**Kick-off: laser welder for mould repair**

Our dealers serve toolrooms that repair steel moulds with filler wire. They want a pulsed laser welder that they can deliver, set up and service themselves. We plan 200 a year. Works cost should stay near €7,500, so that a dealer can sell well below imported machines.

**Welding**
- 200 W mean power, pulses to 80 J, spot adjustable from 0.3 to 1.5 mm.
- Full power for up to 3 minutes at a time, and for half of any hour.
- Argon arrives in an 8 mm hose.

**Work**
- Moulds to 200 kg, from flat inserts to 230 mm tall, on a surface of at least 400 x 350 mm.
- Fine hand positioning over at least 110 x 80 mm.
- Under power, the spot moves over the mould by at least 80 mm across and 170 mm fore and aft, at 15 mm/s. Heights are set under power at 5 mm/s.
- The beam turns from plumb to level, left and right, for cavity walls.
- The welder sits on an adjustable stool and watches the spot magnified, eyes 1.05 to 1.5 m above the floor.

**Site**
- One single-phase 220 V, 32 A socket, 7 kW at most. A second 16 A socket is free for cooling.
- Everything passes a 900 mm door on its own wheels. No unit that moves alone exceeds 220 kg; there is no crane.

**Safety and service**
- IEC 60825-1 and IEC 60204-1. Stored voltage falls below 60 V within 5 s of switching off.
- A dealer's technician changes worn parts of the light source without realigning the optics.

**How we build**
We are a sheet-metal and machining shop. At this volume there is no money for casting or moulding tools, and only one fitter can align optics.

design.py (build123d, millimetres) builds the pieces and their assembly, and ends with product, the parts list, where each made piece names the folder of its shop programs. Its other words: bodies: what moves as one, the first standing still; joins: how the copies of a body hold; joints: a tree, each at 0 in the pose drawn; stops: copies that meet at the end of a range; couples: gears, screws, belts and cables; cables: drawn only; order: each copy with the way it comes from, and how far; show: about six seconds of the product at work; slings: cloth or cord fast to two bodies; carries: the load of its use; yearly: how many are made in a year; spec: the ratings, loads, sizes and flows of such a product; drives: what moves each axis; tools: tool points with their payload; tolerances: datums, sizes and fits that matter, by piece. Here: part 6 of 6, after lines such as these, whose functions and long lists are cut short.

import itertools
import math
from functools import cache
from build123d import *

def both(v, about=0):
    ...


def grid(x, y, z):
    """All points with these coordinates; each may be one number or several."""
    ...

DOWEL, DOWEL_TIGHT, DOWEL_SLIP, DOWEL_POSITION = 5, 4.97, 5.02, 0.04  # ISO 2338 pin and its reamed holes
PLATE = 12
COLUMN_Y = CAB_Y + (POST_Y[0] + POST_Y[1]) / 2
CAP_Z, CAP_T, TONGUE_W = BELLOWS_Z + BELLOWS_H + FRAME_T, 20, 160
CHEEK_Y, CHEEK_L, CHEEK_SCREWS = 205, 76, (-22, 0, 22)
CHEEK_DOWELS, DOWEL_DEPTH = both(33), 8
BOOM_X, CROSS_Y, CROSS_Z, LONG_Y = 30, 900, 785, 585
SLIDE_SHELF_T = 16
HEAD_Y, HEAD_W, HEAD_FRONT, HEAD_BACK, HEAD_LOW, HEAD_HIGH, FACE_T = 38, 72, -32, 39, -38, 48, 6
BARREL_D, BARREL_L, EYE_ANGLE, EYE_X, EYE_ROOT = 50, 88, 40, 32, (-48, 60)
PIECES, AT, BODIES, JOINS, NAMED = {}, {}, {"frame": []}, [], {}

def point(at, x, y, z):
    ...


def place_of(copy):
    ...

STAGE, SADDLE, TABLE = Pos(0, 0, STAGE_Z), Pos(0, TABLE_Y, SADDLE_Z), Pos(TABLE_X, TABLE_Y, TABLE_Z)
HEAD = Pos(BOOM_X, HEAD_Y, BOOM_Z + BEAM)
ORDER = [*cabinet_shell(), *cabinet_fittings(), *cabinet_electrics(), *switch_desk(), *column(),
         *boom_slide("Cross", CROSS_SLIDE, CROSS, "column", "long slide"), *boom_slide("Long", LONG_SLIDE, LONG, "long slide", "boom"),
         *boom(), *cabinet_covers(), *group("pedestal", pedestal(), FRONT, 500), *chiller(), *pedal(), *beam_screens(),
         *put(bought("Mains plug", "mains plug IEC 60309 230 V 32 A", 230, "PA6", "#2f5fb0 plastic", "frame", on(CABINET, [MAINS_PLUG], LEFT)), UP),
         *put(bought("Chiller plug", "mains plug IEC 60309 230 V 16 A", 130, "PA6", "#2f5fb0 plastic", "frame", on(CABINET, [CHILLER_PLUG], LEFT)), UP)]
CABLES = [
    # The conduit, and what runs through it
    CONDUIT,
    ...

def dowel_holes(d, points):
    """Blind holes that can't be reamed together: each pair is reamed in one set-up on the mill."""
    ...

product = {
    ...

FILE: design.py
    # Lifts: 3000 rpm, 30:1 at 60%, 4 mm lead at 30%. Slides: 0.55 Nm lasting at 240 rpm, 5 mm lead at 90%. The lead screws lock themselves.
    # The ranges run from stop to stop; limit switches end the lifts' travel 3 mm and the boom slides' 5 mm sooner
    "drives": [{"joint": "table lift", "by": ["Table gearmotor-1", "Table gearmotor output-1"], "rated": 3200, "peak": 5000, "speed": 6},
               {"joint": "boom lift", "by": ["Boom gearmotor-1", "Boom gearmotor output-1"], "rated": 1600, "peak": 2500, "speed": 6},
               {"joint": "boom x", "by": NAMED["Cross"], "rated": 600, "peak": 1100, "speed": 20},
               {"joint": "boom y", "by": NAMED["Long"], "rated": 600, "peak": 1100, "speed": 20}],
    "tools": [{"on": "Table plate-1", "at": point(TABLE, 0, 0, PLATE), "payload_kg": 200},
              {"on": "Protective window-1", "at": point(HEAD, 0, 0, HEAD_LOW - BARREL_L), "payload_kg": 0}],
    "slings": [["Bellows-1", "frame", "column"]],  # the pleats fold like cloth, and are never taut within the stroke
    "cables": CABLES,
    "order": ORDER,  # welded parts are coated between welding and fitting
    "carries": [{"on": ["Table plate-1"], "newtons": 1960}],
    "show": [{"move": {"x clamp": 180, "y clamp": 180, "swivel clamp": 180, "boom lift": 100}, "seconds": 1.2},
             {"move": {"table lift": 70, "x handwheel": 2880, "y handwheel": -1800, "boom lift": 60}, "seconds": 1.5},
             {"light": True, "seconds": 0.3},
             {"move": {"boom y": 90}, "seconds": 1, "steady": True},
             {"move": {"boom x": -70}, "seconds": 0.8, "steady": True},
             {"move": {"boom y": -40, "head swivel": 25}, "seconds": 1.2},
             {"move": {"boom x": 0, "boom y": 0, "head swivel": 0, "table lift": -40, "boom lift": 0}, "seconds": 1.2}],
    "tolerances": {"Cheek": dowel_holes(DOWEL_TIGHT, grid(CHEEK_DOWELS, (CAP_T / 2, CROSS_Z - SLIDE_SHELF_T / 2 - CAP_Z), DOWEL_DEPTH / 2)),
                   "Column cap": dowel_holes(DOWEL_SLIP, grid(both((TONGUE_W - DOWEL_DEPTH) / 2), [CHEEK_Y + y for y in CHEEK_DOWELS], CAP_T / 2)),
                   "Slide shelf": dowel_holes(DOWEL_SLIP, grid(both((TONGUE_W - DOWEL_DEPTH) / 2), [COLUMN_Y + CHEEK_Y - CROSS_Y + y for y in CHEEK_DOWELS], -SLIDE_SHELF_T / 2))},
    "spec": {"grams": 366000, "volts": 220, "watts": 7000,
             "flows": [{"of": "water", "bar": 2, "in": point(place_of("Water elbow-1"), 22, 0, 11), "out": point(place_of("Water elbow-2"), 22, 0, 11), "bore": 1.5}]},  # the gap round the lamp
}
